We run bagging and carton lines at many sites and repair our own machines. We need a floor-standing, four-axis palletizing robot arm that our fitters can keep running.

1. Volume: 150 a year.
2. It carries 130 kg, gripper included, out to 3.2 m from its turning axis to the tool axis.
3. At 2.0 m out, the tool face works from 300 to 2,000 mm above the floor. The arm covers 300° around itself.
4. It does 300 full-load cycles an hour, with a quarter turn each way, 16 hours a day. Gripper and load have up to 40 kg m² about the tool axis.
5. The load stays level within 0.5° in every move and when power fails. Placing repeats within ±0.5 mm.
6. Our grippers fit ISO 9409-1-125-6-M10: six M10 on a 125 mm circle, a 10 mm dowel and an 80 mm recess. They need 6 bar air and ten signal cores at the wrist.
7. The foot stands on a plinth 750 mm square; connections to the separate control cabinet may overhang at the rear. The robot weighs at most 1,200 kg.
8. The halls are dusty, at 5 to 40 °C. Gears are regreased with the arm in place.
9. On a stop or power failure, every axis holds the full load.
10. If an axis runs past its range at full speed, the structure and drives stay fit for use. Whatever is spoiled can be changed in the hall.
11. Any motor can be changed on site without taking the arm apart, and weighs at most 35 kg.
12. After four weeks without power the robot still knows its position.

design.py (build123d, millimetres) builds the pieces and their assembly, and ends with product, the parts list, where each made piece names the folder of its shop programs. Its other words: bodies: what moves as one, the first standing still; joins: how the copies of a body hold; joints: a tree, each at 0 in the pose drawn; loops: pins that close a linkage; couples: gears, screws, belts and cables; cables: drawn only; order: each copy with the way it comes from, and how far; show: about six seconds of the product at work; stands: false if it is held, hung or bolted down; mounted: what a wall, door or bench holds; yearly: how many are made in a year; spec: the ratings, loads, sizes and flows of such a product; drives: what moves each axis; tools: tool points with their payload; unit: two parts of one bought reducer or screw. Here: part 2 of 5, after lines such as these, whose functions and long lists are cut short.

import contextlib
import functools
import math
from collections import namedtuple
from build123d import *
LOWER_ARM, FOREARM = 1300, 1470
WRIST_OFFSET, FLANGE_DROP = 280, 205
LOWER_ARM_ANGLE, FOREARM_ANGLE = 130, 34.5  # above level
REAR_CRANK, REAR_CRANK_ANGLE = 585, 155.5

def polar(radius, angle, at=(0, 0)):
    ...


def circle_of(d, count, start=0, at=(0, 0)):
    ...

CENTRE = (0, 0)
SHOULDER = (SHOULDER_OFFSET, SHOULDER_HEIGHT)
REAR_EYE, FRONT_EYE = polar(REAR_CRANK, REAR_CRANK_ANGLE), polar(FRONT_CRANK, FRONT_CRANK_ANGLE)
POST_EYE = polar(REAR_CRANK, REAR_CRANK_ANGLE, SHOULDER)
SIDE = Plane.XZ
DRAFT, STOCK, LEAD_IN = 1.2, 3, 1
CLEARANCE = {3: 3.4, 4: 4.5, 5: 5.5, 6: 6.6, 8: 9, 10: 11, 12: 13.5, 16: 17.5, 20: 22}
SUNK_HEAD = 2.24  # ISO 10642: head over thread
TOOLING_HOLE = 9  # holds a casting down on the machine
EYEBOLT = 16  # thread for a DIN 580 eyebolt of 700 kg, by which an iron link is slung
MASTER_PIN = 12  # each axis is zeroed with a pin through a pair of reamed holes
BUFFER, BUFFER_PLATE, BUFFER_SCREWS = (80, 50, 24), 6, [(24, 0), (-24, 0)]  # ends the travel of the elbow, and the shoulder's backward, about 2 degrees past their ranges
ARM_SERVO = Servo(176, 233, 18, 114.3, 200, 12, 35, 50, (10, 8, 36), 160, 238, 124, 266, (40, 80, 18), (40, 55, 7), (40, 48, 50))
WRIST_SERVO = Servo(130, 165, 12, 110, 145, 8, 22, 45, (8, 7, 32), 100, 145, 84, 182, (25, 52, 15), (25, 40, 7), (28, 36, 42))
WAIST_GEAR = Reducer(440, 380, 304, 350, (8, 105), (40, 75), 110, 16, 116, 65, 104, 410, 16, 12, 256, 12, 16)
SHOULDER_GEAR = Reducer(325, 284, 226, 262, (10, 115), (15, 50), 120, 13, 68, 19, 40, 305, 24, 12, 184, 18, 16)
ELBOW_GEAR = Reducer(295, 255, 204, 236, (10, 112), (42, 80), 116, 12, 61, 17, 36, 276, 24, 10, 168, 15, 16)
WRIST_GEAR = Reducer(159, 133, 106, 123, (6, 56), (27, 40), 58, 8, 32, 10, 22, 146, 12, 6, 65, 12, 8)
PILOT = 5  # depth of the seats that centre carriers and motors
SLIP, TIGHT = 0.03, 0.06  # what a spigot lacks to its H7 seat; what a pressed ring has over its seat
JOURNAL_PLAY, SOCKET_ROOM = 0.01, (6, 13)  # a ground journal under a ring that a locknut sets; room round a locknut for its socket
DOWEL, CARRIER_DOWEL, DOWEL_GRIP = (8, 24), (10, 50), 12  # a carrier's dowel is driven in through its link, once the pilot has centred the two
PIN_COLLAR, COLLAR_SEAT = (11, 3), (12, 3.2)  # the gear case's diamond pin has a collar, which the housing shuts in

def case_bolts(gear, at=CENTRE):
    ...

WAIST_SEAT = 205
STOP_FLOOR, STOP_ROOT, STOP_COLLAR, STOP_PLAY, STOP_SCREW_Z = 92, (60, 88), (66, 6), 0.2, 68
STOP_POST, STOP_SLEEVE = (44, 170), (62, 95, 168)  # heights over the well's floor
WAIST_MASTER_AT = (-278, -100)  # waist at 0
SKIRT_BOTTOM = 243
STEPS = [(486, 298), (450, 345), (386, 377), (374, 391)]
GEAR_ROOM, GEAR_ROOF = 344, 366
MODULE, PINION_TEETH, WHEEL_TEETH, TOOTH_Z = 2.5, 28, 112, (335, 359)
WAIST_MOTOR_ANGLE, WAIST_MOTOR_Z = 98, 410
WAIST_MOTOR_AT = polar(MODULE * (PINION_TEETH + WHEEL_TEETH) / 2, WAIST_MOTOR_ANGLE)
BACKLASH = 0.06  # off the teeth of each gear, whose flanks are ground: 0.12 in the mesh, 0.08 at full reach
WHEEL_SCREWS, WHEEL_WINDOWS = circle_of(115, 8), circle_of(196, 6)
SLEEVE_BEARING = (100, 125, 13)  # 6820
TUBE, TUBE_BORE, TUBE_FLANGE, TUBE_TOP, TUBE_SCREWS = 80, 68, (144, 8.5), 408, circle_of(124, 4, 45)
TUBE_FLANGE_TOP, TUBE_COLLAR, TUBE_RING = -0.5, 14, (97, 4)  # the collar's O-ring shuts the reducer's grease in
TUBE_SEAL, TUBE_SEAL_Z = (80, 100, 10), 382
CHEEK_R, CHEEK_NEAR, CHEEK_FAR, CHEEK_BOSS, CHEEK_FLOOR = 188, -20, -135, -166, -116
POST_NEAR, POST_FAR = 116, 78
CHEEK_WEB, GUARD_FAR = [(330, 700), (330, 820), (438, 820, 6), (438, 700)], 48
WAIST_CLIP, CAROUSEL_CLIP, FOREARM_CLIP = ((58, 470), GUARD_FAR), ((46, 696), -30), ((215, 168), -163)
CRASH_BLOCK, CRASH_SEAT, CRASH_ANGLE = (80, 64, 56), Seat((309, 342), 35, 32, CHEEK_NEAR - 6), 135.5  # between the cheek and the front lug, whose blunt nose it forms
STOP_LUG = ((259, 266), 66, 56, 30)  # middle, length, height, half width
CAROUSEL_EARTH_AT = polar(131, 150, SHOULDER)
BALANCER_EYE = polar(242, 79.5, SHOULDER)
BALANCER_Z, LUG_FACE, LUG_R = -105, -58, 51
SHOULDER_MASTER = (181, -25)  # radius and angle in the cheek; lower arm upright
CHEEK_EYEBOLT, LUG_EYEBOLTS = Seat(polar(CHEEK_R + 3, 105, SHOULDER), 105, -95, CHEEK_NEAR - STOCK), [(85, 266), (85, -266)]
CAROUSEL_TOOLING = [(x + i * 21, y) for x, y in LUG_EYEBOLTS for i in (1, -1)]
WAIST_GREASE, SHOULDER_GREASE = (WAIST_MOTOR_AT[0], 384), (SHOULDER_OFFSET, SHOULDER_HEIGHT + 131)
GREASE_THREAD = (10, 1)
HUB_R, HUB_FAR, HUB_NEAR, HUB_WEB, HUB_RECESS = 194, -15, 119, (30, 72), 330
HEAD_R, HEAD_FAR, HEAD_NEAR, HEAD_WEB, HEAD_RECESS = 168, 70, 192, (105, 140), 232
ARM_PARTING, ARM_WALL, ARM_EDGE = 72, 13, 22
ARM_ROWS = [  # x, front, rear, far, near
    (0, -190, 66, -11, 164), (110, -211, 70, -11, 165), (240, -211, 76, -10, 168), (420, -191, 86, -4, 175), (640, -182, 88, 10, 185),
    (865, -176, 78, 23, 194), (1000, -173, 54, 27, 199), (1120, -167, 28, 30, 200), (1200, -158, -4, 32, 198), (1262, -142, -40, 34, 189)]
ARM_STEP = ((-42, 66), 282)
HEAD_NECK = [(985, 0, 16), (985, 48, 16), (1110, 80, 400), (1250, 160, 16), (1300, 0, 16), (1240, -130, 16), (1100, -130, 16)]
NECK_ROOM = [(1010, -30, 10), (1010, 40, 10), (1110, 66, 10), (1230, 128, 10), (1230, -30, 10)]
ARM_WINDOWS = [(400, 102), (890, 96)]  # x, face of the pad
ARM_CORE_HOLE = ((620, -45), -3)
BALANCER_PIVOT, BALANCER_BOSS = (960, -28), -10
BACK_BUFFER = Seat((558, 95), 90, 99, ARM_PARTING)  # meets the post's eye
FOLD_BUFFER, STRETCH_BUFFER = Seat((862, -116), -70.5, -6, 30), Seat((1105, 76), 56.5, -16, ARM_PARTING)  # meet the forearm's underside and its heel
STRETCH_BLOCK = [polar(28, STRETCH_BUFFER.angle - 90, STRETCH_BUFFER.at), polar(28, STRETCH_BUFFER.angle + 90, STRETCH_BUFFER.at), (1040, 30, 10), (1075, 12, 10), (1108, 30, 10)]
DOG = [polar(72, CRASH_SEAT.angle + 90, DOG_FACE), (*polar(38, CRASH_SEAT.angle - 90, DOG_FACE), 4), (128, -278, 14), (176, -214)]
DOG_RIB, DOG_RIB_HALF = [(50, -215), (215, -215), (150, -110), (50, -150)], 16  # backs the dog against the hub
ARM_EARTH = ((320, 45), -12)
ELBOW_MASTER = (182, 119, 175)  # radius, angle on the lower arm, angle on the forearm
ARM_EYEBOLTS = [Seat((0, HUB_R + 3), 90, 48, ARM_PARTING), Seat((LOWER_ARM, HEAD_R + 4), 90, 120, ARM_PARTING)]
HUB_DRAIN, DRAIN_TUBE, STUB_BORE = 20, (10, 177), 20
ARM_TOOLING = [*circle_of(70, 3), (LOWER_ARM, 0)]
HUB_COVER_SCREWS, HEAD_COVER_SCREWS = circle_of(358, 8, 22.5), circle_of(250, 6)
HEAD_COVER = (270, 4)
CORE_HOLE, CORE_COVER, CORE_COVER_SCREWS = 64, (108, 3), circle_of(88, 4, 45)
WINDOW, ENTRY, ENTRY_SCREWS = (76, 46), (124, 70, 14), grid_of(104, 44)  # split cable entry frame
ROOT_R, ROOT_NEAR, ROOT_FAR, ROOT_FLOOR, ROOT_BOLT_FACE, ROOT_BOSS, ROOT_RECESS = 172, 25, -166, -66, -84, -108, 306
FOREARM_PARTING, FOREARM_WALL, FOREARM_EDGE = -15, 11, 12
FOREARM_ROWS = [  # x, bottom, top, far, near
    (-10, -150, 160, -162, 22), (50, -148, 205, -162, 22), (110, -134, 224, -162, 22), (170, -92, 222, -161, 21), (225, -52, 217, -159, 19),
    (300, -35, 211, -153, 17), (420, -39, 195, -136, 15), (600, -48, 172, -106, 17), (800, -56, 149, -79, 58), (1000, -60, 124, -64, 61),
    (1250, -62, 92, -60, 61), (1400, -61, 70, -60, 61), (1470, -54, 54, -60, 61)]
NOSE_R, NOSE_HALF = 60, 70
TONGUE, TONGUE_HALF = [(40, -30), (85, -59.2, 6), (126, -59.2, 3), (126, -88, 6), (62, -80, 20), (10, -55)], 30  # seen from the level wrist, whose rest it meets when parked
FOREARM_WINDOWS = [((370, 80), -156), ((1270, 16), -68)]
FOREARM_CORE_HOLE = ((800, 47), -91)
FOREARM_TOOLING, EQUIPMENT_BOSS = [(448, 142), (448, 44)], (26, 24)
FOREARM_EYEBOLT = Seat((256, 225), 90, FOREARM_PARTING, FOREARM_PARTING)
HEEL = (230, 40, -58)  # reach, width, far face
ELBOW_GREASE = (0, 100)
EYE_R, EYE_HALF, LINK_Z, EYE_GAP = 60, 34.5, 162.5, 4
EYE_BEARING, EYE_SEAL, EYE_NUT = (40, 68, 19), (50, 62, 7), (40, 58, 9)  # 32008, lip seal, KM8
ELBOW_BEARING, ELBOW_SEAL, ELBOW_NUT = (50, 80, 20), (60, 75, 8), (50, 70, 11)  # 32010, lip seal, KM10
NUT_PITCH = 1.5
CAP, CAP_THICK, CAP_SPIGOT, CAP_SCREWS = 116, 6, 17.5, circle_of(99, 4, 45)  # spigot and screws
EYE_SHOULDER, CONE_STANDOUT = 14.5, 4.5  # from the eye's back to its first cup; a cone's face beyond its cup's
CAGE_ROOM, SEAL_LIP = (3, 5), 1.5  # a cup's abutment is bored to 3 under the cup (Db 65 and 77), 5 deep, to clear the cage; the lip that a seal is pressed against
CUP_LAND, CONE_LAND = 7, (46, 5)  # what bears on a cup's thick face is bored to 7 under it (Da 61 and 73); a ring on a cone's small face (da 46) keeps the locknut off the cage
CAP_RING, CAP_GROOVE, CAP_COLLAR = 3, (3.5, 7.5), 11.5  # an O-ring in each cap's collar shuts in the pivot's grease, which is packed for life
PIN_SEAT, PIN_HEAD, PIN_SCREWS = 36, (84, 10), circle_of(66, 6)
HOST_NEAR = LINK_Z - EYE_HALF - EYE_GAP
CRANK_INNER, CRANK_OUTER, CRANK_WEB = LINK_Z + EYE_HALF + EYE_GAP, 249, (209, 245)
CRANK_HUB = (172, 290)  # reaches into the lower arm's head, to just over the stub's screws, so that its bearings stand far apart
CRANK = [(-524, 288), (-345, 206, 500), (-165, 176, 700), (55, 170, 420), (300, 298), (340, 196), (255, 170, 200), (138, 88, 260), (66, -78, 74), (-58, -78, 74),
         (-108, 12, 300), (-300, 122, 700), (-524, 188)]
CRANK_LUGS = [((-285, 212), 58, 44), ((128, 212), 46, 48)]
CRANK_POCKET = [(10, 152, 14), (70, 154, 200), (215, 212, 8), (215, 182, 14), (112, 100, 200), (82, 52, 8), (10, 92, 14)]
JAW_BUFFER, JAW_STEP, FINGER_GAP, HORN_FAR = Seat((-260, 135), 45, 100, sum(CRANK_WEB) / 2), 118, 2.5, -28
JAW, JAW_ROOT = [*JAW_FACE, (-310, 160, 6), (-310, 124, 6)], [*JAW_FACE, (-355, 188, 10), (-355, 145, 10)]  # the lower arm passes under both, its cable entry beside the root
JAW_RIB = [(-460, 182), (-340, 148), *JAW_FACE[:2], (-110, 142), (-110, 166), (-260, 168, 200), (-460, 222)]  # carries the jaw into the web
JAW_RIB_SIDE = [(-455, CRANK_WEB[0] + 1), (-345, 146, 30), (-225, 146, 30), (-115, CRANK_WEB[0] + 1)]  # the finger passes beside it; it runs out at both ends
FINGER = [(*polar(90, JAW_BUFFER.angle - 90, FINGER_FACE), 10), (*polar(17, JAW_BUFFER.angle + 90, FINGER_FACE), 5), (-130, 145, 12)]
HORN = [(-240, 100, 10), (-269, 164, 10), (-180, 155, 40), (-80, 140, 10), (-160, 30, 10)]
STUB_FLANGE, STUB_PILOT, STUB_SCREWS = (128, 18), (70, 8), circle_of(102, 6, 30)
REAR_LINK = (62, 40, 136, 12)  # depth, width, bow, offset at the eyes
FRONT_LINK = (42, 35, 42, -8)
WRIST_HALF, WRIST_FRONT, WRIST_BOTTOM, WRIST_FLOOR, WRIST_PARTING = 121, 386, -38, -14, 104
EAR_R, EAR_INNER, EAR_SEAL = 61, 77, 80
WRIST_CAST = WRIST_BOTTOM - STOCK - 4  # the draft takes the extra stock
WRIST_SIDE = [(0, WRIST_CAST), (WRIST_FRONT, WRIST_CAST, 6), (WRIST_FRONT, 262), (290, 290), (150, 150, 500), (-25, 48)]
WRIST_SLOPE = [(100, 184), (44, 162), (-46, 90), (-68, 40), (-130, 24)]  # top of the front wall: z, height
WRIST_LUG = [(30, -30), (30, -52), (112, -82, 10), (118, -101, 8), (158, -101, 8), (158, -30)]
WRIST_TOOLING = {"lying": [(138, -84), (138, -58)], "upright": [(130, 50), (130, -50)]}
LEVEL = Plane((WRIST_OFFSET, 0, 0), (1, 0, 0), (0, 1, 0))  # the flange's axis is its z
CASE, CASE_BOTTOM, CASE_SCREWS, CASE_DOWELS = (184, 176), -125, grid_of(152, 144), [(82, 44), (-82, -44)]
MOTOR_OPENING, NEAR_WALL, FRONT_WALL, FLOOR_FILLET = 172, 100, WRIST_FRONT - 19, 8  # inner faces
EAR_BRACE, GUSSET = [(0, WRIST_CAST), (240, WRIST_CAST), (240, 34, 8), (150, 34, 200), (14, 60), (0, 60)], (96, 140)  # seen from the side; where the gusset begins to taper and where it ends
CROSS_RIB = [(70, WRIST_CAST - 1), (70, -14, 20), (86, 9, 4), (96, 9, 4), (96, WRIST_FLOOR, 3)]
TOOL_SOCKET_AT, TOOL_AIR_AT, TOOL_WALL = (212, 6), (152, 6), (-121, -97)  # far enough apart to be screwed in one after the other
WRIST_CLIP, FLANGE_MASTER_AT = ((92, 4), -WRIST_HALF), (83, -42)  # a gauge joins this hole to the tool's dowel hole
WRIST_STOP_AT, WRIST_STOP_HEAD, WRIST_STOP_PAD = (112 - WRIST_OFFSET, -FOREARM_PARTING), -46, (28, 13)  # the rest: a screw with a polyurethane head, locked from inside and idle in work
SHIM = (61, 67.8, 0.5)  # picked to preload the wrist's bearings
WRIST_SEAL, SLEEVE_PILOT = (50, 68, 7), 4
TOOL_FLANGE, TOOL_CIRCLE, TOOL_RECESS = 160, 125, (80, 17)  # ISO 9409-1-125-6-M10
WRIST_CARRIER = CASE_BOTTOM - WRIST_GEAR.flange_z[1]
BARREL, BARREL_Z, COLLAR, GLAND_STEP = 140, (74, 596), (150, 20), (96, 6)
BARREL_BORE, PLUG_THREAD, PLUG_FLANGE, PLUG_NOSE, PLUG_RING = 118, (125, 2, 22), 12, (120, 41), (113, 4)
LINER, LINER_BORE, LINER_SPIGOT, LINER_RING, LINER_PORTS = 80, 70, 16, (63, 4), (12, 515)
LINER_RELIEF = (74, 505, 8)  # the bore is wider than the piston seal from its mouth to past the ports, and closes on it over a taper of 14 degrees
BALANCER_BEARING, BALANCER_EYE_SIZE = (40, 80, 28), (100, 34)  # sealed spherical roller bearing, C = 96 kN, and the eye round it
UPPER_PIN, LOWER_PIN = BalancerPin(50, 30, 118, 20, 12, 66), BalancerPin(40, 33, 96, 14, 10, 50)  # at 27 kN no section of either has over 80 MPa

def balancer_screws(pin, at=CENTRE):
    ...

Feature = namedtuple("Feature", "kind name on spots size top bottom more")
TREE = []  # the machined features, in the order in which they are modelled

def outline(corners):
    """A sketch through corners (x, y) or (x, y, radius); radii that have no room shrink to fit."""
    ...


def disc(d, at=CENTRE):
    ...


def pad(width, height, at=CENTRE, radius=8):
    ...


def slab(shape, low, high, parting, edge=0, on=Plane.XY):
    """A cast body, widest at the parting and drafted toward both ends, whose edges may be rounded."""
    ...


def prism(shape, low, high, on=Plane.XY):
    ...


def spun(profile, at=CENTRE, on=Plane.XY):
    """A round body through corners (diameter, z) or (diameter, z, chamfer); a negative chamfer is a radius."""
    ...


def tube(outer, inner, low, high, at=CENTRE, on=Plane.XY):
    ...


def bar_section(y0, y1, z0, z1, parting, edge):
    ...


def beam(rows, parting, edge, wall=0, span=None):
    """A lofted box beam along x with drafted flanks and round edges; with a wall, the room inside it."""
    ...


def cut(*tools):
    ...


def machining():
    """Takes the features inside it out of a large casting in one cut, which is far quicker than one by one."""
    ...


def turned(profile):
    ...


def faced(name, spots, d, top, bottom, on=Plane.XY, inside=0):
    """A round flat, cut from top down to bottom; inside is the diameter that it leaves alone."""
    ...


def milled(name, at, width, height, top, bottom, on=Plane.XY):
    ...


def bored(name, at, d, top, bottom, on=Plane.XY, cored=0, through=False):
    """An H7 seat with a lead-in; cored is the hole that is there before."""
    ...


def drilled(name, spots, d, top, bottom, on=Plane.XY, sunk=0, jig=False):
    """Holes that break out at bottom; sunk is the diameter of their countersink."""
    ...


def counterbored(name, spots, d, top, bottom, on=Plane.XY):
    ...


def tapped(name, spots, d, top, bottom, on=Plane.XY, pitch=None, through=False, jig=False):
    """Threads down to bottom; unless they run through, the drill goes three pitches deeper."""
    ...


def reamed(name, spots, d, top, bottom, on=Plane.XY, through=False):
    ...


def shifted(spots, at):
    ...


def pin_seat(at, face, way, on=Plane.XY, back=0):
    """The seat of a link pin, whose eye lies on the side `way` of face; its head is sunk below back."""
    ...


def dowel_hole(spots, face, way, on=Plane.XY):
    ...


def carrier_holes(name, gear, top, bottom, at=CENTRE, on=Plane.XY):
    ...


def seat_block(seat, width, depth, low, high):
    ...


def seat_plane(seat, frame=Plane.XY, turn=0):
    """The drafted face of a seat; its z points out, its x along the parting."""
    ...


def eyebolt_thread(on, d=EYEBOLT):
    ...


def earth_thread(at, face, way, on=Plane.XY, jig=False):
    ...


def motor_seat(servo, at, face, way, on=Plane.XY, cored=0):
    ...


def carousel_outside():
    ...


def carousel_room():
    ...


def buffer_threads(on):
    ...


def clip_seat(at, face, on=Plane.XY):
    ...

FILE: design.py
def make_carousel():
    gear, seat = WAIST_GEAR, WAIST_SEAT + WAIST_GEAR.flange_z[1]
    (mx, my), half = WAIST_MOTOR_AT, ARM_SERVO.square / 2
    with BuildPart() as carousel, machining():
        add(carousel_outside())
        cut(carousel_room())
        drilled("tooling holes", CAROUSEL_TOOLING, TOOLING_HOLE, 294, 262, jig=True)
        tapped("eyebolts", LUG_EYEBOLTS, EYEBOLT, 294, 262, through=True, jig=True)
        eyebolt_thread(seat_plane(CHEEK_EYEBOLT, SIDE))
        buffer_threads(seat_plane(CRASH_SEAT, SIDE, 90))
        tapped("waist clip screw", [WAIST_CLIP[0]], 8, GUARD_FAR, GUARD_FAR + 16, SIDE, through=True, jig=True)
        # underside
        reamed("mastering hole", [WAIST_MASTER_AT], MASTER_PIN, 275, 307, through=True)
        faced("skirt", [CENTRE], STEPS[0][0] + 4, STOP_LUG[0][1] - STOP_LUG[2] / 2, SKIRT_BOTTOM, inside=gear.flange - 8)
        faced("seat of the reducer flange", [CENTRE], gear.flange + 4, SKIRT_BOTTOM, seat, inside=gear.spigot - 12)
        bored("reducer spigot seat", CENTRE, gear.spigot, seat, WAIST_SEAT + gear.case_z[1] + 2, cored=gear.spigot - 6)
        bored("sleeve bearing seat", CENTRE, SLEEVE_BEARING[1], GEAR_ROOF, GEAR_ROOF + SLEEVE_BEARING[2], cored=TUBE + 10)
        faced("relief for the inner ring", [CENTRE], 116, GEAR_ROOF + SLEEVE_BEARING[2], TUBE_SEAL_Z, inside=TUBE)
        bored("lip seal seat", CENTRE, TUBE_SEAL[1], TUBE_SEAL_Z, TUBE_SEAL_Z + TUBE_SEAL[2], cored=TUBE + 10)
        tapped("reducer case bolts", case_bolts(gear), gear.bolt, seat, seat + 28)
        # top
        milled("motor pedestal", (mx - 10, my), 2 * half + 24, 2 * half + 12, WAIST_MOTOR_Z + 6, WAIST_MOTOR_Z)
        motor_seat(ARM_SERVO, WAIST_MOTOR_AT, WAIST_MOTOR_Z, 1, cored=106)
        # link side
        faced("seat of the reducer flange", [SHOULDER], 2 * CHEEK_R - 18, CHEEK_NEAR + STOCK, CHEEK_NEAR, SIDE, SHOULDER_GEAR.spigot - 12)
        bored("reducer spigot seat", SHOULDER, SHOULDER_GEAR.spigot, CHEEK_NEAR, CHEEK_NEAR - 36, SIDE, SHOULDER_GEAR.spigot - 6)
        pin_seat(POST_EYE, HOST_NEAR, 1, SIDE, POST_FAR - 2)
        # motor side
        for way in (1, -1):
            milled("end of the transport lug", (85, 278), 72, 40, way * (290 + STOCK), way * 290, SIDE)
        faced("motor boss", [SHOULDER], 240, CHEEK_BOSS - STOCK, CHEEK_BOSS, SIDE, 96)
        faced("seat of the case bolts", [SHOULDER], 348, CHEEK_FAR - STOCK, CHEEK_FAR, SIDE, 240)
        motor_seat(ARM_SERVO, SHOULDER, CHEEK_BOSS, -1, SIDE, 104)
        drilled("reducer case bolts", case_bolts(SHOULDER_GEAR, SHOULDER), CLEARANCE[SHOULDER_GEAR.bolt], CHEEK_FAR, CHEEK_NEAR, SIDE)
        reamed("mastering hole", [polar(*SHOULDER_MASTER, SHOULDER)], MASTER_PIN, CHEEK_FAR, CHEEK_NEAR, SIDE, through=True)
        tapped("shoulder grease inlet", [SHOULDER_GREASE], GREASE_THREAD[0], CHEEK_FAR, CHEEK_FLOOR, SIDE, GREASE_THREAD[1], through=True)
        counterbored("seat of the waist grease inlet", [WAIST_GREASE], 20, -my - half, 1 - my - half, SIDE)
        tapped("waist grease inlet", [WAIST_GREASE], GREASE_THREAD[0], 1 - my - half, -my - 48, SIDE, GREASE_THREAD[1], through=True)
        clip_seat(*CAROUSEL_CLIP, SIDE)
        earth_thread(CAROUSEL_EARTH_AT, CHEEK_FAR, -1, SIDE)
        faced("balancer lug", [BALANCER_EYE], LOWER_PIN.flange + 6, LUG_FACE - STOCK, LUG_FACE, SIDE)
        bored("balancer pin seat", BALANCER_EYE, LOWER_PIN.pilot, LUG_FACE, CHEEK_NEAR - 4, SIDE, through=True)
        tapped("balancer pin screws", balancer_screws(LOWER_PIN, BALANCER_EYE), LOWER_PIN.screw, LUG_FACE, LUG_FACE + 23, SIDE)
    return carousel.part


def rear_face(x, y):
    """The plane of a window in the lower arm's back; its z points out."""
    return Plane((x, y, ARM_PARTING), (1, 0, 0), (0, 1, 0))


HEAD = (LOWER_ARM, 0)
ARM_BUFFERS = [seat_plane(BACK_BUFFER), seat_plane(FOLD_BUFFER), seat_plane(STRETCH_BUFFER, turn=90)]


@functools.cache
def lower_arm_outside():
    with BuildPart() as arm:
        add(beam(ARM_ROWS, ARM_PARTING, ARM_EDGE))
        cut(slab(disc(2 * ARM_STEP[1], ARM_STEP[0]), HUB_NEAR + STOCK - 5, 180, 180))
        cut(slab(disc(ELBOW_GEAR.flange + 22, HEAD), 20, HEAD_FAR + 1, 20))
        add(slab(disc(2 * HUB_R + 2), HUB_FAR - STOCK, HUB_NEAR + STOCK, ARM_PARTING))
        add(slab(outline(HEAD_NECK), ARM_PARTING, HEAD_NEAR - 4, ARM_PARTING, 10))
        add(slab(disc(2 * HEAD_R + 4, HEAD), HEAD_FAR - STOCK, ARM_PARTING, ARM_PARTING))
        add(slab(disc(2 * HEAD_R + 4, HEAD), ARM_PARTING, HEAD_NEAR, ARM_PARTING, 8))
        add(slab(disc(UPPER_PIN.flange + 8, BALANCER_PIVOT), BALANCER_BOSS - STOCK, 34, 34))
        add(seat_block(BACK_BUFFER, BUFFER[0] + 8, 16, ARM_PARTING - 6, BACK_BUFFER.z + BUFFER[1] / 2 + 3))
        add(seat_block(FOLD_BUFFER, BUFFER[0] + 8, 36, FOLD_BUFFER.z - BUFFER[1] / 2, FOLD_BUFFER.parting))
        add(slab(outline(STRETCH_BLOCK), STRETCH_BUFFER.z - BUFFER[0] / 2, ARM_PARTING + 8, ARM_PARTING))
        add(slab(outline(DOG), CRASH_SEAT.z - CRASH_BLOCK[0] / 2, ARM_PARTING + 2, ARM_PARTING, 2).moved(Rot(0, 0, CRASH_ANGLE - LOWER_ARM_ANGLE)))
        add(slab(disc(24, ARM_EARTH[0]), ARM_EARTH[1] - STOCK, -3, -3))
        for seat in ARM_EYEBOLTS:
            add(seat_block(seat, 44, 14, min(seat.z - 24, ARM_PARTING), max(seat.z + 24, ARM_PARTING)))
        radius, angle, _ = ELBOW_MASTER
        point = outline([polar(HEAD_R - 8, angle - 14, HEAD), (*polar(radius + 26, angle, HEAD), 12), polar(HEAD_R - 8, angle + 14, HEAD)])
        add(slab(point, HEAD_FAR - STOCK, HEAD_NEAR - 10, ARM_PARTING))
        add(slab(disc(CORE_COVER[0] + 6, ARM_CORE_HOLE[0]), ARM_CORE_HOLE[1] - STOCK, 14, 14))
        for x, y in ARM_WINDOWS:
            add(slab(pad(ENTRY[0] + 8, 40, (x, y + STOCK - 19), 6), ARM_PARTING - 38, ARM_PARTING + 38, ARM_PARTING))
        cut(slab(disc(HUB_RECESS), HUB_WEB[1] + STOCK, HUB_NEAR + STOCK, HUB_NEAR + STOCK, 6))
        cut(slab(disc(SHOULDER_GEAR.flange + 10), HUB_FAR - STOCK, HUB_WEB[0] - PILOT - STOCK, HUB_FAR - STOCK, 3))
        cut(slab(disc(110), HUB_WEB[0] - PILOT - STOCK - 1, HUB_WEB[0] + 8, HUB_WEB[0] - PILOT - STOCK - 1, 4))
        cut(slab(disc(2 * HEAD_R - 16, HEAD), HEAD_NEAR, HEAD_NEAR + 12, HEAD_NEAR + 12))
        cut(slab(disc(HEAD_RECESS, HEAD), HEAD_WEB[1] + STOCK, HEAD_NEAR, HEAD_NEAR, 4))
        cut(slab(disc(40, HEAD), HEAD_WEB[1] - 15, HEAD_WEB[1] + 4, HEAD_WEB[1] + 4, 3))
    return arm.part


@functools.cache
def lower_arm_room():
    with BuildPart() as room:
        add(beam(ARM_ROWS, ARM_PARTING, ARM_EDGE, ARM_WALL, (60, 1170)))
        cut(tube(2 * HUB_R - 6, 0, -40, 220), tube(2 * ARM_STEP[1] + 2 * ARM_WALL, 0, HUB_NEAR - ARM_WALL - 2, 220, ARM_STEP[0]), tube(ELBOW_GEAR.flange + 50, 0, 0, 220, HEAD))
        cut(tube(230, 0, 0, 45, BALANCER_PIVOT))  # backs the balancer's pin
        cut(prism(pad(BUFFER[0] - 8, 56, BACK_BUFFER.at), BACK_BUFFER.z - 12, BACK_BUFFER.z + 12))  # backs the buffer's threads
        cut(prism(outline(DOG_RIB), CRASH_SEAT.z - DOG_RIB_HALF, CRASH_SEAT.z + DOG_RIB_HALF))
        add(prism(outline(NECK_ROOM), ARM_PARTING + ARM_WALL + 1, HEAD_NEAR - ARM_WALL - 5) - tube(ELBOW_GEAR.flange - 3, 0, 0, 220, HEAD))
        add(tube(CORE_HOLE, 0, ARM_CORE_HOLE[1] - STOCK, 40, ARM_CORE_HOLE[0]))
        for x, y in ARM_WINDOWS:
            add(prism(pad(*WINDOW), -60, STOCK + 2, rear_face(x, y)))
    return room.part


def head_pocket():
    floor, d = HEAD_WEB[0] - PILOT - STOCK, ELBOW_GEAR.spigot + 8
    return spun([(0, HEAD_FAR - STOCK), (d, HEAD_FAR - STOCK), (d, floor - 1), (d - 2, floor), (44, floor), (40, HEAD_WEB[0] + 6), (0, HEAD_WEB[0] + 6)], HEAD)


def make_lower_arm():
    with BuildPart() as arm, machining():
        add(lower_arm_outside())
        cut(lower_arm_room(), head_pocket())
        drilled("tooling holes", ARM_TOOLING[:3], TOOLING_HOLE, HUB_WEB[1] + STOCK, HUB_WEB[0] + 8, jig=True)
        drilled("tooling hole, later the drain tube's", ARM_TOOLING[3:], DRAIN_TUBE[0] + 1, HEAD_WEB[1] - 15, HEAD_WEB[0] + 6, jig=True)
        for seat in ARM_EYEBOLTS:
            eyebolt_thread(seat_plane(seat))
        for face in ARM_BUFFERS:
            buffer_threads(face)
        # motor side
        faced("hub rim", [CENTRE], 2 * HUB_R + 6, HUB_FAR - STOCK, HUB_FAR, inside=SHOULDER_GEAR.flange)
        faced("floor of the hub", [CENTRE], SHOULDER_GEAR.flange + 3, HUB_WEB[0] - PILOT - STOCK, HUB_WEB[0] - PILOT, inside=100)
        bored("shoulder carrier seat", CENTRE, SHOULDER_GEAR.carrier, HUB_WEB[0] - PILOT, HUB_WEB[0], cored=100)
        reamed("shoulder mastering hole", [polar(SHOULDER_MASTER[0], SHOULDER_MASTER[1] - 90)], MASTER_PIN, HUB_FAR, HUB_FAR + 20)
        faced("head rim", [HEAD], ELBOW_GEAR.flange + 14, HEAD_FAR - STOCK, HEAD_FAR, inside=ELBOW_GEAR.spigot)
        faced("floor of the head", [HEAD], ELBOW_GEAR.spigot + 6, HEAD_WEB[0] - PILOT - STOCK, HEAD_WEB[0] - PILOT, inside=38)
        bored("elbow carrier seat", HEAD, ELBOW_GEAR.carrier, HEAD_WEB[0] - PILOT, HEAD_WEB[0], cored=38)
        reamed("elbow mastering hole", [polar(*ELBOW_MASTER[:2], HEAD)], MASTER_PIN, HEAD_FAR - STOCK, HEAD_FAR + 17)
        faced("balancer boss", [BALANCER_PIVOT], UPPER_PIN.flange + 12, BALANCER_BOSS - STOCK, BALANCER_BOSS)
        bored("balancer pin seat", BALANCER_PIVOT, UPPER_PIN.pilot, BALANCER_BOSS, BALANCER_BOSS + UPPER_PIN.depth + 1)
        tapped("balancer pin screws", balancer_screws(UPPER_PIN, BALANCER_PIVOT), UPPER_PIN.screw, BALANCER_BOSS, BALANCER_BOSS + 28)
        core_cover_seat(*ARM_CORE_HOLE)
        faced("earth point", [ARM_EARTH[0]], 30, ARM_EARTH[1] - STOCK, ARM_EARTH[1])
        earth_thread(*ARM_EARTH, -1)
        for x, y in ARM_WINDOWS:
            milled("cable entry face", (x, y + 10), ENTRY[0] + 32, 20, ARM_PARTING - 40, ARM_PARTING + 40)
            tapped("cable entry screws", ENTRY_SCREWS, 6, 0, -13, rear_face(x, y), jig=True)
        # link side
        faced("hub cover seat", [CENTRE], 2 * HUB_R + 6, HUB_NEAR + STOCK, HUB_NEAR, inside=HUB_RECESS - 8)
        faced("seat of the shoulder bolts", [CENTRE], SHOULDER_GEAR.hub_circle + 36, HUB_WEB[1] + STOCK, HUB_WEB[1], inside=SHOULDER_GEAR.hub_circle - 36)
        carrier_holes("shoulder carrier", SHOULDER_GEAR, HUB_WEB[1], HUB_WEB[0])
        drilled("way to the drain plug", [CENTRE], HUB_DRAIN, HUB_WEB[1] + STOCK, HUB_WEB[0] + 8)
        tapped("hub cover screws", HUB_COVER_SCREWS, 6, HUB_NEAR, HUB_NEAR - 14)
        faced("head cover seat", [HEAD], HEAD_COVER[0] + 1, HEAD_NEAR, HEAD_NEAR - HEAD_COVER[1], inside=HEAD_RECESS - 8)
        faced("seat of the stub and the elbow bolts", [HEAD], HEAD_RECESS - 14, HEAD_WEB[1] + STOCK, HEAD_WEB[1], inside=34)
        bored("stub pilot seat", HEAD, STUB_PILOT[0], HEAD_WEB[1], HEAD_WEB[1] - STUB_PILOT[1] - 1, cored=34)
        carrier_holes("elbow carrier", ELBOW_GEAR, HEAD_WEB[1], HEAD_WEB[0], HEAD)
        tapped("stub screws", shifted(STUB_SCREWS, HEAD), 10, HEAD_WEB[1], HEAD_WEB[1] - 22)
        tapped("head cover screws", shifted(HEAD_COVER_SCREWS, HEAD), 4, HEAD_NEAR - HEAD_COVER[1], HEAD_NEAR - HEAD_COVER[1] - 10)
    return arm.part


def core_cover_seat(at, face):
    faced("core cover seat", [at], CORE_COVER[0] + 10, face - STOCK, face, inside=CORE_HOLE - 8)
    tapped("core cover screws", shifted(CORE_COVER_SCREWS, at), 6, face, face + 11)


NOSE, SLEEVE_FOOT = (FOREARM, 0), NOSE_HALF - SLEEVE_PILOT


def horn():
    """The finger's drafted face lies parallel to the buffer's."""
    with BuildPart() as body:
        add(slab(outline(HORN), HORN_FAR, ROOT_NEAR - 1, FOREARM_PARTING, 8))
        add(slab(outline(FINGER), FOREARM_PARTING, JAW_BUFFER.z + BUFFER[0] / 2, FOREARM_PARTING))
    return body.part


@functools.cache
def forearm_outside():
    with BuildPart() as arm:
        add(beam(FOREARM_ROWS, FOREARM_PARTING, FOREARM_EDGE))
        add(slab(disc(2 * ROOT_R + 4), FOREARM_PARTING, ROOT_NEAR + STOCK, FOREARM_PARTING))
        add(slab(disc(2 * ROOT_R + 4), ROOT_FAR, FOREARM_PARTING, FOREARM_PARTING, 6))
        add(slab(disc(2 * NOSE_R + 2, NOSE), -NOSE_HALF - STOCK, NOSE_HALF + STOCK, FOREARM_PARTING))
        add(slab(outline(TONGUE), FOREARM_PARTING - TONGUE_HALF, FOREARM_PARTING + TONGUE_HALF, FOREARM_PARTING).moved(Pos(*NOSE) * Rot(0, 0, -FOREARM_ANGLE)))
        add(horn().moved(Rot(0, 0, -FOREARM_ANGLE)))
        for at, face in FOREARM_WINDOWS:
            add(slab(pad(ENTRY[0] + 8, ENTRY[1] + 8, at), face - STOCK, face + 32, face + 32))
        at, face = FOREARM_CORE_HOLE
        add(slab(disc(CORE_COVER[0] + 6, at), face - STOCK, face + 26, face + 26))
        add(slab(disc(28, FOREARM_CLIP[0]), FOREARM_CLIP[1] - STOCK, ROOT_FAR + 14, ROOT_FAR + 14))
        reach, width, far = HEEL
        add(slab(pad(reach - 150, width, ((reach + 150) / 2, 0), 5), far, ROOT_NEAR - 1, FOREARM_PARTING).moved(Rot(0, 0, ELBOW_MASTER[2])))
        add(seat_block(FOREARM_EYEBOLT, 40, 20, FOREARM_PARTING - 22, FOREARM_PARTING + 22))
        for at in FOREARM_TOOLING:
            add(slab(disc(EQUIPMENT_BOSS[0], at), 12, EQUIPMENT_BOSS[1], 12, 2))
        cut(slab(disc(ROOT_RECESS + 4), ROOT_FAR, ROOT_BOLT_FACE - STOCK, ROOT_FAR))
        add(slab(disc(222), ROOT_BOSS - STOCK, ROOT_BOLT_FACE, ROOT_BOLT_FACE))
    return arm.part


@functools.cache
def forearm_room():
    with BuildPart() as room:
        add(beam(FOREARM_ROWS, FOREARM_PARTING, FOREARM_EDGE, FOREARM_WALL, (50, 1425)))
        cut(tube(2 * ROOT_R - 4, 0, ROOT_FAR, 40), tube(2 * NOSE_R - 4, 0, -80, 80, NOSE))
        for at, face in FOREARM_WINDOWS:
            cut(prism(pad(ENTRY[0] + 4, ENTRY[1] + 4, at), face, face + 26))
            add(prism(pad(*WINDOW, at), face - STOCK, face + 40))
        cut(tube(28, 0, ROOT_FAR - 5, ROOT_FAR + 28, FOREARM_CLIP[0]))
        at, face = FOREARM_CORE_HOLE
        add(tube(CORE_HOLE, 0, face - STOCK, face + 40, at))
    return room.part


def root_pocket():
    d = ELBOW_GEAR.spigot - 6
    return spun([(0, ROOT_NEAR + STOCK), (d, ROOT_NEAR + STOCK), (d, ROOT_FLOOR + 5), (d - 10, ROOT_FLOOR), (172, ROOT_FLOOR), (160, ROOT_BOSS + 18), (104, ROOT_BOSS + 18), (104, ROOT_BOSS - STOCK), (0, ROOT_BOSS - STOCK)])

def make_forearm():
    with BuildPart() as arm, machining():
        add(forearm_outside())
        cut(forearm_room(), root_pocket(), tube(EYE_BEARING[0] - 8, 0, -80, 80, NOSE))
        for top in (30, -140):
            drilled("equipment holes", FOREARM_TOOLING, TOOLING_HOLE, top, -50, jig=True)
        eyebolt_thread(seat_plane(FOREARM_EYEBOLT), 12)
        # link side
        reamed("mastering hole", [polar(ELBOW_MASTER[0], ELBOW_MASTER[2])], MASTER_PIN, ROOT_NEAR, HEEL[2], through=True)
        faced("seat of the reducer flange", [CENTRE], 2 * ROOT_R + 8, ROOT_NEAR + STOCK, ROOT_NEAR, inside=ELBOW_GEAR.spigot - 12)
        bored("reducer spigot seat", CENTRE, ELBOW_GEAR.spigot, ROOT_NEAR, ROOT_NEAR - 36, cored=ELBOW_GEAR.spigot - 6)
        drilled("reducer case bolts", case_bolts(ELBOW_GEAR), CLEARANCE[ELBOW_GEAR.bolt], ROOT_NEAR, ROOT_BOLT_FACE)
        for way in (1, -1):
            faced("nose boss", [NOSE], 2 * NOSE_R + 6, way * (NOSE_HALF + STOCK), way * NOSE_HALF, inside=26)
            bored("seal sleeve seat", NOSE, WRIST_SEAL[0], way * NOSE_HALF, way * SLEEVE_FOOT, cored=26)
        bored("wrist shaft seat", NOSE, EYE_BEARING[0], SLEEVE_FOOT, -SLEEVE_FOOT, cored=EYE_BEARING[0] - 8, through=True)
        # motor side
        faced("motor boss", [CENTRE], 224, ROOT_BOSS - STOCK, ROOT_BOSS, inside=96)
        faced("seat of the case bolts", [CENTRE], ROOT_RECESS - 4, ROOT_BOLT_FACE - STOCK, ROOT_BOLT_FACE, inside=222)
        motor_seat(ARM_SERVO, CENTRE, ROOT_BOSS, -1, cored=104)
        tapped("grease inlet", [ELBOW_GREASE], GREASE_THREAD[0], ROOT_BOSS, ROOT_FLOOR, pitch=GREASE_THREAD[1], through=True)
        for at, face in FOREARM_WINDOWS:
            milled("cable entry face", at, ENTRY[0] + 14, ENTRY[1] + 14, face - STOCK, face)
            tapped("cable entry screws", shifted(ENTRY_SCREWS, at), 6, face, face + 13)
        core_cover_seat(*FOREARM_CORE_HOLE)
        clip_seat(*FOREARM_CLIP)
    return arm.part


def bearing_bore(at, bearing, seal, back, mouth):
    """A bore for two bearings and a seal, open toward mouth, with the threads for its cap."""
    way = math.copysign(1, mouth - back)
    for face, out in ((mouth, way), (back, -way)):
        faced("eye face", [at], 2 * EYE_R + 8, face + out * STOCK, face, inside=seal[1] - 14)
    shoulder = back + way * EYE_SHOULDER
    bored("room for the locknut's socket", at, bearing[1] + SOCKET_ROOM[0], mouth, mouth - way * SOCKET_ROOM[1], cored=seal[1] - 14)
    bored("bearing seat", at, bearing[1] - TIGHT, mouth - way * SOCKET_ROOM[1], shoulder, cored=seal[1] - 8)
    faced("room for the cage", [at], bearing[1] - CAGE_ROOM[0], shoulder, back + way * (seal[2] + SEAL_LIP), inside=seal[1] - 14)
    bored("lip seal seat", at, seal[1], back, back + way * seal[2], cored=seal[1] - 14)
    tapped("cap screws", shifted(CAP_SCREWS, at), 5, mouth, mouth - way * 12)


@functools.cache
def bell_crank_outside():
    middle = sum(CRANK_WEB) / 2
    with BuildPart() as crank:
        add(slab(outline(CRANK), *CRANK_WEB, middle, 6))
        cut(slab(outline(CRANK_POCKET), CRANK_WEB[0] - 1, middle - 2, CRANK_WEB[0] - 1, 4))
        add(slab(outline(JAW), JAW_BUFFER.z - BUFFER[0] / 2 - 1, middle, middle))
        add(slab(outline(JAW_ROOT), JAW_STEP, middle, middle))
        add(slab(outline(JAW_RIB), JAW_STEP, middle, middle) & prism(outline(JAW_RIB_SIDE), -REAR_CRANK, 0, Plane.XZ))
        add(slab(disc(2 * EYE_R + 2), CRANK_HUB[0] - STOCK, CRANK_HUB[1] + STOCK, middle))
        for at in (REAR_EYE, FRONT_EYE):
            add(slab(disc(2 * EYE_R + 2, at), CRANK_INNER - STOCK, CRANK_OUTER + STOCK, middle))
        for at, width, height in CRANK_LUGS:
            add(slab(pad(width, height, at, 4), middle - 11, middle + 11, middle, 2))
    return crank.part


CRANK_TOOLING = [(x + i * 11, y + 10) for (x, y), *_ in CRANK_LUGS for i in (1, -1)]


def make_bell_crank():
    with BuildPart() as crank:
        add(bell_crank_outside())
        cut(tube(ELBOW_SEAL[1] - 8, 0, CRANK_HUB[0] - STOCK, CRANK_HUB[1] + STOCK))
        drilled("tooling holes", CRANK_TOOLING, TOOLING_HOLE, CRANK_WEB[1], CRANK_WEB[0], jig=True)
        buffer_threads(seat_plane(JAW_BUFFER, turn=90))
        bearing_bore(CENTRE, ELBOW_BEARING, ELBOW_SEAL, *CRANK_HUB)
        for at in (REAR_EYE, FRONT_EYE):
            faced("pin cover seat", [at], 2 * EYE_R + 8, CRANK_OUTER + STOCK, CRANK_OUTER)
            pin_seat(at, CRANK_INNER, -1, back=CRANK_OUTER)
            tapped("pin cover screws", shifted(CAP_SCREWS, at), 5, CRANK_OUTER, CRANK_OUTER - 12)
    return crank.part


@functools.cache
def link_outside(length, bar):
    depth, width, bow, offset = bar
    radius = (length / 2) ** 2 / (2 * (bow - offset)) + (bow - offset) / 2
    angle, centre = math.degrees(math.asin(length / 2 / radius)), (length / 2, bow - radius)
    with BuildPart() as link:
        start = Plane(polar(radius, 90 - angle, centre), (*polar(1, 90 - angle), 0), (*polar(1, -angle), 0))
        revolve(bar_section(-depth / 2, depth / 2, -width / 2, width / 2, 0, width / 5).moved(start.location), Axis((*centre, 0), (0, 0, 1)), 2 * angle)
        for x in (0, length):
            add(slab(disc(2 * EYE_R + 1, (x, 0)), -EYE_HALF - STOCK, EYE_HALF + STOCK, 0))
    return link.part


def link(length, bar, first):
    """A bowed link whose first eye has its cap on the side `first`, and the other on the other side."""
    with BuildPart() as piece:
        add(link_outside(length, bar))
        for x, way in ((0, first), (length, -first)):
            cut(tube(EYE_SEAL[1] - 8, 0, -EYE_HALF - STOCK, EYE_HALF + STOCK, (x, 0)))
            bearing_bore((x, 0), EYE_BEARING, EYE_SEAL, -way * EYE_HALF, way * EYE_HALF)
    return piece.part


def make_rear_link():
    return link(LOWER_ARM, REAR_LINK, 1)


def make_forearm_link():
    return link(FOREARM, FRONT_LINK, -1)


@functools.cache
def wrist_housing_outside():
    ear = HOST_NEAR + STOCK
    with BuildPart() as housing:
        add(slab(outline(WRIST_SIDE), -WRIST_HALF, WRIST_HALF, WRIST_PARTING, 5))
        add(slab(disc(2 * EYE_R + 4, FRONT_EYE), HOST_NEAR - PIN_SEAT - 4, ear, WRIST_PARTING))
        add(slab(disc(2 * EAR_R + 6), -ear, ear, WRIST_PARTING))
        add(slab(outline(WRIST_LUG), 70, WRIST_PARTING + 2, WRIST_PARTING))
    return housing.part


@functools.cache
def wrist_housing_room():
    ear, (taper, end) = HOST_NEAR + STOCK, GUSSET
    across, plan = Plane((0, 0, 0), (0, 0, 1), (-1, 0, 0)), Plane((0, 0, 0), (1, 0, 0), (0, -1, 0))
    far, near = ([(-80, way * EAR_INNER), (taper, way * EAR_INNER, 30), (end, wall, 30), (FRONT_WALL, wall, FLOOR_FILLET + 2)] for way, wall in ((-1, TOOL_WALL[1]), (1, NEAR_WALL)))
    with BuildPart() as bay:
        add(prism(outline(far + near[::-1]), -330, -WRIST_FLOOR, plan))
        fillet(bay.faces().sort_by(Axis.Y)[0].edges().sort_by(Axis.X)[1:], FLOOR_FILLET)
    with BuildPart() as room:
        add(prism(outline([*WRIST_SLOPE, (WRIST_SLOPE[-1][0], 330), (NEAR_WALL, 330)]), -WRIST_FRONT - 5, 80, across))
        add(prism(pad(end + 100, 300, (end / 2 - 30, 180)), 0, NEAR_WALL))
        cut(prism(outline(EAR_BRACE), -ear - 5, ear))
        add(bay.part)
        add(prism(pad(180, 170, (5, 0)), -EAR_INNER, EAR_INNER))
        cut(prism(outline([*CROSS_RIB, (110, WRIST_FLOOR), (110, WRIST_CAST - 1)]), -ear, ear), tube(2 * EYE_R + 10, 0, HOST_NEAR - PIN_SEAT - 4, ear, FRONT_EYE))
        for way in (1, -1):
            cut(tube(2 * EAR_R + 6, 0, *sorted((way * EAR_INNER, way * (ear + 5)))))
            add(tube(WRIST_SEAL[1] - 8, 0, *sorted((way * (EAR_INNER - 1), way * ear))))
        add(tube(MOTOR_OPENING, 0, WRIST_CAST - 1, WRIST_FLOOR + 1, on=LEVEL))
    return room.part


EAR_FACES = (HOST_NEAR, HOST_NEAR + SHIM[2])


def make_wrist_housing():
    with BuildPart() as housing:
        add(wrist_housing_outside())
        cut(wrist_housing_room())
        drilled("tooling holes", WRIST_TOOLING["lying"], TOOLING_HOLE, WRIST_PARTING + 2, 70, jig=True)
        drilled("drain holes", shifted(WRIST_TOOLING["upright"], (-WRIST_OFFSET, 0)), TOOLING_HOLE, WRIST_CAST, WRIST_FLOOR, LEVEL, jig=True)
        for way, face in zip((1, -1), EAR_FACES):
            faced("ear", [CENTRE], 2 * EAR_R + 10, way * (HOST_NEAR + STOCK), way * face, inside=WRIST_SEAL[1] - 14)
            bored("room for the locknut's socket", CENTRE, EYE_BEARING[1] + SOCKET_ROOM[0], way * face, way * (face - SOCKET_ROOM[1]), cored=WRIST_SEAL[1] - 14)
            bored("bearing and seal seat", CENTRE, EYE_BEARING[1], way * (face - SOCKET_ROOM[1]), way * EAR_SEAL, cored=WRIST_SEAL[1] - 14)
            tapped("cap screws", CAP_SCREWS, 5, way * face, way * (face - 12))
        pin_seat(FRONT_EYE, HOST_NEAR, 1, back=HOST_NEAR - PIN_SEAT - 4)
        for at, d in ((TOOL_SOCKET_AT, 20), (TOOL_AIR_AT, 16)):
            tapped("tool connection", [at], d, *TOOL_WALL, pitch=1.5, through=True)
        tapped("harness clip screw", [WRIST_CLIP[0]], 8, TOOL_WALL[0], TOOL_WALL[0] + 16)
        milled("gear case seat", (8, 0), 220, 2 * WRIST_HALF + 20, WRIST_CAST, WRIST_BOTTOM, LEVEL)
        tapped("gear case screws", CASE_SCREWS, 10, WRIST_BOTTOM, WRIST_FLOOR, LEVEL, through=True)
        dowel_hole(CASE_DOWELS, WRIST_BOTTOM, -1, LEVEL)
        counterbored("spot face for the stop screw", [WRIST_STOP_AT], 28, WRIST_CAST, WRIST_BOTTOM, LEVEL)
        tapped("stop screw", [WRIST_STOP_AT], 12, WRIST_BOTTOM, WRIST_FLOOR, LEVEL, through=True)
    return housing.part


# ================================================================ turned and milled pieces
def threaded(d, pitch, start, end, male=True):
    """A turned thread stays plain at its major diameter; it runs from its free end to its relief."""
    TREE.append(Feature("thread", "thread", Plane.XY, [CENTRE], d, start, end, {"pitch": pitch, "male": male}))


def nut_end(d, shoulder, end):
    """The end of a journal with the thread for a locknut, which bears at shoulder."""
    threaded(d, NUT_PITCH, end, shoulder)
    return [(d - JOURNAL_PLAY, shoulder - 3), (d - 2.4, shoulder - 3), (d - 2.4, shoulder), (d, shoulder), (d, end, 1.2), (0, end)]


def sunk_holes(name, spots, screw, top, bottom, jig=False):
    drilled(name, spots, CLEARANCE[screw], top, bottom, sunk=round(SUNK_HEAD * screw + 0.1, 1), jig=jig)


def bearing_faces(back, mouth):
    """Where the outer faces of the two cones lie in an eye."""
    return back + EYE_SHOULDER - CONE_STANDOUT, mouth - CAP_SPIGOT + CONE_STANDOUT


EYE_CONES, ELBOW_CONES = bearing_faces(-EYE_HALF, EYE_HALF), bearing_faces(*CRANK_HUB)
PIN_HEAD_Z = -EYE_HALF - EYE_GAP - PIN_SEAT
WRIST_CUP = HOST_NEAR - CAP_SPIGOT
WRIST_NUT = WRIST_CUP + CONE_LAND[1]


def make_link_pin():
    (head, thick), seat, journal = PIN_HEAD, EYE_SEAL[0] - SLIP, EYE_BEARING[0]
    with BuildPart() as pin:
        turned([(0, PIN_HEAD_Z - thick), (head, PIN_HEAD_Z - thick, 1), (head, PIN_HEAD_Z, 0.5), (seat, PIN_HEAD_Z), (seat, EYE_CONES[0], 1), (journal - JOURNAL_PLAY, EYE_CONES[0]),
                *nut_end(journal, EYE_CONES[1], EYE_HALF - 2)])
        sunk_holes("screws", PIN_SCREWS, 6, PIN_HEAD_Z - thick, PIN_HEAD_Z)
    return pin.part


STUB_NECK = (ELBOW_SEAL[0] + 2, CRANK_HUB[0] - 6)


def make_elbow_stub():
    web, pilot, journal = HEAD_WEB[1], STUB_PILOT[0] - SLIP, ELBOW_BEARING[0]
    top = web + STUB_FLANGE[1]
    with BuildPart() as stub:
        turned([(0, web - STUB_PILOT[1]), (pilot, web - STUB_PILOT[1], 1), (pilot, web), (STUB_FLANGE[0], web, 0.5), (STUB_FLANGE[0], top, 1), (STUB_NECK[0], top, -5),
                STUB_NECK, (ELBOW_SEAL[0], STUB_NECK[1]), (ELBOW_SEAL[0], ELBOW_CONES[0], 1), (journal - JOURNAL_PLAY, ELBOW_CONES[0]), *nut_end(journal, ELBOW_CONES[1], CRANK_HUB[1] - 1)])
        drilled("screws", STUB_SCREWS, CLEARANCE[10], web, top)
        drilled("way of the drain tube", [CENTRE], STUB_BORE, web - STUB_PILOT[1], CRANK_HUB[1] - 1)
    return stub.part


def make_wrist_shaft():
    journal = EYE_BEARING[0]
    with BuildPart() as shaft:
        turned([(0, -WRIST_CUP - 8), (CONE_LAND[0], -WRIST_CUP - 8, 1), (CONE_LAND[0], -WRIST_CUP, 0.3), (journal - JOURNAL_PLAY, -WRIST_CUP), *nut_end(journal, WRIST_NUT, WRIST_NUT + 11)])
        counterbored("pin spanner holes", circle_of(30, 2), 6, -WRIST_CUP - 8, -WRIST_CUP - 2)
    return shaft.part


def sleeve(outer, inner, length, edge=0.5):
    with BuildPart() as ring:
        turned([(inner, 0, edge), (outer, 0, edge), (outer, length, edge), (inner, length, edge)])
    return ring.part


def make_seal_sleeve():
    return sleeve(WRIST_SEAL[0] - SLIP, EYE_BEARING[0] + 0.1, WRIST_CUP - EYE_BEARING[2] - SLEEVE_FOOT)


def make_cone_spacer():
    return sleeve(CONE_LAND[0], EYE_BEARING[0] + 0.1, CONE_LAND[1], 0.2)


def cup_spacer(bearing, cones):
    return sleeve(bearing[1] - 0.25, bearing[1] - CUP_LAND, cones[1] - cones[0] - 2 * bearing[2])


def make_eye_spacer():
    return cup_spacer(EYE_BEARING, EYE_CONES)


def make_elbow_spacer():
    return cup_spacer(ELBOW_BEARING, ELBOW_CONES)


def cap(bore, spigot, thick_face=False):
    """A bearing's cap has a grooved collar and a spigot that bears on the cup, relieved unless it meets the thick face; a cover has a short spigot only."""
    (relief, depth), room, (near, far), inside = CAGE_ROOM, bore + SOCKET_ROOM[0], CAP_GROOVE, bore - CUP_LAND
    collar, groove = room - 0.3, room - 1.6 * CAP_RING
    land = [(inside, -spigot)] if thick_face else [(inside, depth - spigot), (bore - relief, depth - spigot), (bore - relief, -spigot)]
    sealed = [*land, (bore - 0.3, -spigot, 0.3), (bore - 0.3, -CAP_COLLAR), (collar, -CAP_COLLAR, 0.5),
              (collar, -far), (groove, -far), (groove, -near), (collar, -near), (collar, 0)]
    plain = [(inside, -spigot), (bore - 0.3, -spigot, 0.3), (bore - 0.3, 0)]
    with BuildPart() as piece:
        turned([(0, 0), (inside, 0), *(sealed if spigot > CAP_COLLAR else plain), (CAP, 0), (CAP, CAP_THICK, -2.5), (0, CAP_THICK)])
        sunk_holes("screws", CAP_SCREWS, 5, CAP_THICK, 0)
    return piece.part


def make_eye_cap():
    return cap(EYE_BEARING[1], CAP_SPIGOT)


def make_wrist_cap():
    return cap(EYE_BEARING[1], CAP_SPIGOT, thick_face=True)


def make_elbow_cap():
    return cap(ELBOW_BEARING[1], CAP_SPIGOT)


def make_pin_cover():
    return cap(PIN_HEAD[0] + 2, 1.5)


def make_cable_tube():
    (flange, depth), top, collar, groove = TUBE_FLANGE, TUBE_TOP - WAIST_SEAT, WAIST_GEAR.hollow - 0.2, TUBE_RING[0] + 0.6
    with BuildPart() as piece:
        turned([(TUBE_BORE, -depth, -4), (flange - 0.2, -depth, 1), (flange - 0.2, TUBE_FLANGE_TOP, 0.5), (collar, TUBE_FLANGE_TOP), (collar, TUBE_COLLAR - 9), (groove, TUBE_COLLAR - 9),
                (groove, TUBE_COLLAR - 4), (collar, TUBE_COLLAR - 4), (collar, TUBE_COLLAR, 1), (TUBE, TUBE_COLLAR), (TUBE, top, 1.5), (TUBE_BORE, top, -4)])
        sunk_holes("screws", TUBE_SCREWS, 6, TUBE_FLANGE_TOP, -depth)
    return piece.part


def make_stop_pin():
    (root, depth), (collar, thick), (post, top) = (STOP_ROOT[0] - STOP_PLAY, STOP_ROOT[1]), STOP_COLLAR, STOP_POST
    with BuildPart() as pin:
        turned([(0, -depth), (root, -depth, 2), (root, 0), (collar, 0, 0.5), (collar, thick, 0.5), (post, thick, -5), (post, top, 1), (0, top)])
    return pin.part


def tooth_gaps(teeth, low, high):
    """The gaps of an involute spur gear with 20 degrees of pressure angle; a tooth points along x."""
    pitch, angle = MODULE * teeth / 2, math.radians(20)
    base, root, tip = pitch * math.cos(angle), pitch - 1.25 * MODULE, pitch + MODULE + 0.3
    half_gap = lambda r: (math.pi / 2 + BACKLASH / MODULE) / teeth - (math.tan(angle) - angle) + math.tan(math.acos(min(base / r, 1))) - math.acos(min(base / r, 1))
    start = max(base, root + 0.35 * MODULE)
    flank = [(r, math.degrees(half_gap(r))) for r in (start + (tip - start) * k / 4 for k in range(5))]
    foot = flank[0][1] - math.degrees(0.3 * MODULE / root)
    with BuildSketch() as gaps:
        with BuildSketch(mode=Mode.PRIVATE) as gap:
            with BuildLine():
                for side in (1, -1):
                    Spline([polar(r, side * a) for r, a in flank])
                    RadiusArc(polar(flank[0][0], side * flank[0][1]), polar(root, side * foot), -side * 0.5 * MODULE)
                Line(polar(root, foot), polar(root, -foot))
                Line(polar(tip, flank[-1][1]), polar(tip, -flank[-1][1]))
            make_face()
        with PolarLocations(0, teeth, 180 / teeth):
            add(gap.sketch)
    return extrude(gaps.sketch.moved(Pos(0, 0, low)), high - low, mode=Mode.SUBTRACT)


WHEEL_BORE = SLEEVE_BEARING[0] + 0.04


def make_centre_gear():
    outside, width = MODULE * (WHEEL_TEETH + 2), TOOTH_Z[1] - TOOTH_Z[0]
    with BuildPart() as gear:
        turned([(WHEEL_BORE, 0, 0.5), (outside, 0), (outside, width), (WHEEL_BORE, width, 0.5)])
        counterbored("screw heads", WHEEL_SCREWS, 11, width, width - 7)
        drilled("screws", WHEEL_SCREWS, CLEARANCE[6], width - 7, 0)
        faced("lightening holes", WHEEL_WINDOWS, 50, width, 0)
        tooth_gaps(WHEEL_TEETH, 0, width)
    return gear.part


SHAFT_COLLAR = 6
PINION_Z = (WAIST_MOTOR_Z - TOOTH_Z[1] - 2, WAIST_MOTOR_Z - TOOTH_Z[0])
PINION_FLOOR = ARM_SERVO.shaft_length + 0.5


def keyway_top(servo):
    return servo.shaft / 2 + 3.3


def make_waist_pinion():
    outside, bore = MODULE * (PINION_TEETH + 2), ARM_SERVO.shaft
    with BuildPart() as pinion:
        turned([(bore, SHAFT_COLLAR, 0.5), (56, SHAFT_COLLAR, 1), (56, PINION_Z[0]), (outside, PINION_Z[0]), (outside, PINION_Z[1]), (45, PINION_Z[1], 0.5), (45, PINION_FLOOR), (bore, PINION_FLOOR)])
        cut(prism(pad(keyway_top(ARM_SERVO), ARM_SERVO.key[0], (keyway_top(ARM_SERVO) / 2, 0), 0), SHAFT_COLLAR, PINION_FLOOR))
        tooth_gaps(PINION_TEETH, *PINION_Z)
    return pinion.part


CASE_FAR_SIDE = Plane((0, CASE[1] / 2, 0), (-1, 0, 0), (0, 1, 0))
WRIST_GREASE = (0, -70)


def make_gear_case():
    with BuildPart() as case:
        add(prism(pad(*CASE, radius=5), CASE_BOTTOM, WRIST_BOTTOM))
        bored("reducer spigot seat", CENTRE, WRIST_GEAR.spigot, CASE_BOTTOM, CASE_BOTTOM + 32)
        tapped("reducer case bolts", case_bolts(WRIST_GEAR), WRIST_GEAR.bolt, CASE_BOTTOM, CASE_BOTTOM + 14)
        reamed("mastering hole", [FLANGE_MASTER_AT], DOWEL[0], CASE_BOTTOM, CASE_BOTTOM + 14)
        counterbored("screw heads", CASE_SCREWS, 17.5, CASE_BOTTOM, CASE_BOTTOM + 11)
        drilled("housing screws", CASE_SCREWS, CLEARANCE[10], CASE_BOTTOM + 11, WRIST_BOTTOM)
        faced("grease room", [CENTRE], 90, WRIST_BOTTOM, CASE_BOTTOM + 32)
        motor_seat(WRIST_SERVO, CENTRE, WRIST_BOTTOM, 1, cored=90)
        dowel_hole(CASE_DOWELS, WRIST_BOTTOM, 1)
        counterbored("seat of the pin's collar", CASE_DOWELS[1:], COLLAR_SEAT[0], WRIST_BOTTOM, WRIST_BOTTOM - COLLAR_SEAT[1])
        tapped("grease inlet", [WRIST_GREASE], GREASE_THREAD[0], 0, -52, CASE_FAR_SIDE, GREASE_THREAD[1], through=True, jig=True)
    return case.part


FLANGE_THICK = FLANGE_DROP + WRIST_CARRIER


def make_tool_flange():
    (recess, depth), top = TOOL_RECESS, FLANGE_THICK + PILOT - 1
    with BuildPart() as flange:
        turned([(0, depth), (recess, depth), (recess, 0, 1), (TOOL_FLANGE, 0, 1), (TOOL_FLANGE, 20), (TOOL_FLANGE - 6, 26), (TOOL_FLANGE - 6, top, 1),
                (WRIST_GEAR.carrier, top, 1), (WRIST_GEAR.carrier, FLANGE_THICK), (0, FLANGE_THICK)])
        tapped("tool screws", circle_of(TOOL_CIRCLE, 6, 30), 10, 0, 18)
        reamed("tool dowel", [(TOOL_CIRCLE / 2, 0)], 10, 0, 12)
        carrier_holes("carrier", WRIST_GEAR, depth, FLANGE_THICK)
        drilled("way to the drain plug", [CENTRE], HUB_DRAIN, depth, FLANGE_THICK)
    return flange.part


def make_balancer_barrel():
    (d, pitch, length), (seat, nose), ends = PLUG_THREAD, PLUG_NOSE, []
    for z, way in zip(BARREL_Z, (1, -1)):
        steps = [(BARREL, 0, 1), (d, 0), (d, length - 3), (d + 0.6, length - 3), (d + 0.6, length + 3), (d - 2.2, length + 3), (seat, length + 7), (seat, nose + 2), (BARREL_BORE, nose + 4)]
        ends.append([(size, z + way * step, *rest) for size, step, *rest in steps])
        threaded(d, pitch, z, z + way * (length - 3), male=False)
    with BuildPart() as barrel:
        turned(ends[0] + ends[1][::-1])
    return barrel.part


LINER_Z = (BARREL_Z[0] + PLUG_NOSE[1], BARREL_Z[1] - PLUG_NOSE[1] - 0.3)


def make_balancer_liner():
    (top, bottom), (port, z), (relief, end, taper) = LINER_Z, LINER_PORTS, LINER_RELIEF
    with BuildPart() as liner:
        turned([(LINER_BORE, top, 2), (LINER, top, 0.5), (LINER, bottom, 0.5), (relief, bottom, 1), (relief, end), (LINER_BORE, end - taper)])
        for way in (1, -1):
            drilled("gas ports", [(0, z)], port, way * LINER / 2, way * (LINER_BORE / 2 - 2), SIDE, jig=True)
    return liner.part


def ring_groove(d, ring, end):
    """The groove for an O-ring near the end of a spigot."""
    return [(d, end - 9), (ring[0] + 0.6, end - 9), (ring[0] + 0.6, end - 4), (d, end - 4)]


def plug_profile(z, way, flange, bore, ring=None):
    """From the flange of a plug that closes the barrel's end at z, over its thread and its nose, to the spigot that carries the liner in its bore."""
    (d, pitch, length), nose, end, spigot = PLUG_THREAD, PLUG_NOSE[0] - 0.1, PLUG_NOSE[1], bore - 0.1
    threaded(d, pitch, z + way * length, z + way * 4)
    steps = [(flange[0], -flange[1], 2), (flange[0], 0, 0.5), (d - 3, 0), (d - 3, 4), (d, 4), (d, length, 1.5), (nose, length), *ring_groove(nose, PLUG_RING, end), (nose, end, 1),
             (spigot, end), *(ring_groove(spigot, ring, end + LINER_SPIGOT) if ring else []), (spigot, end + LINER_SPIGOT, 1)]
    return [(d, z + way * step, *rest) for d, step, *rest in steps]


EYE_ACROSS = Plane((0, 0, 0), (0, 0, 1), (-1, 0, 0))  # its z points to the pin's root
HEAD_BACK, EYE_END = BARREL_Z[0] - PLUG_FLANGE, [(0, -BALANCER_EYE_SIZE[0] / 2), (BALANCER_EYE_SIZE[0], -BALANCER_EYE_SIZE[0] / 2, 2 - BALANCER_EYE_SIZE[0] / 2)]
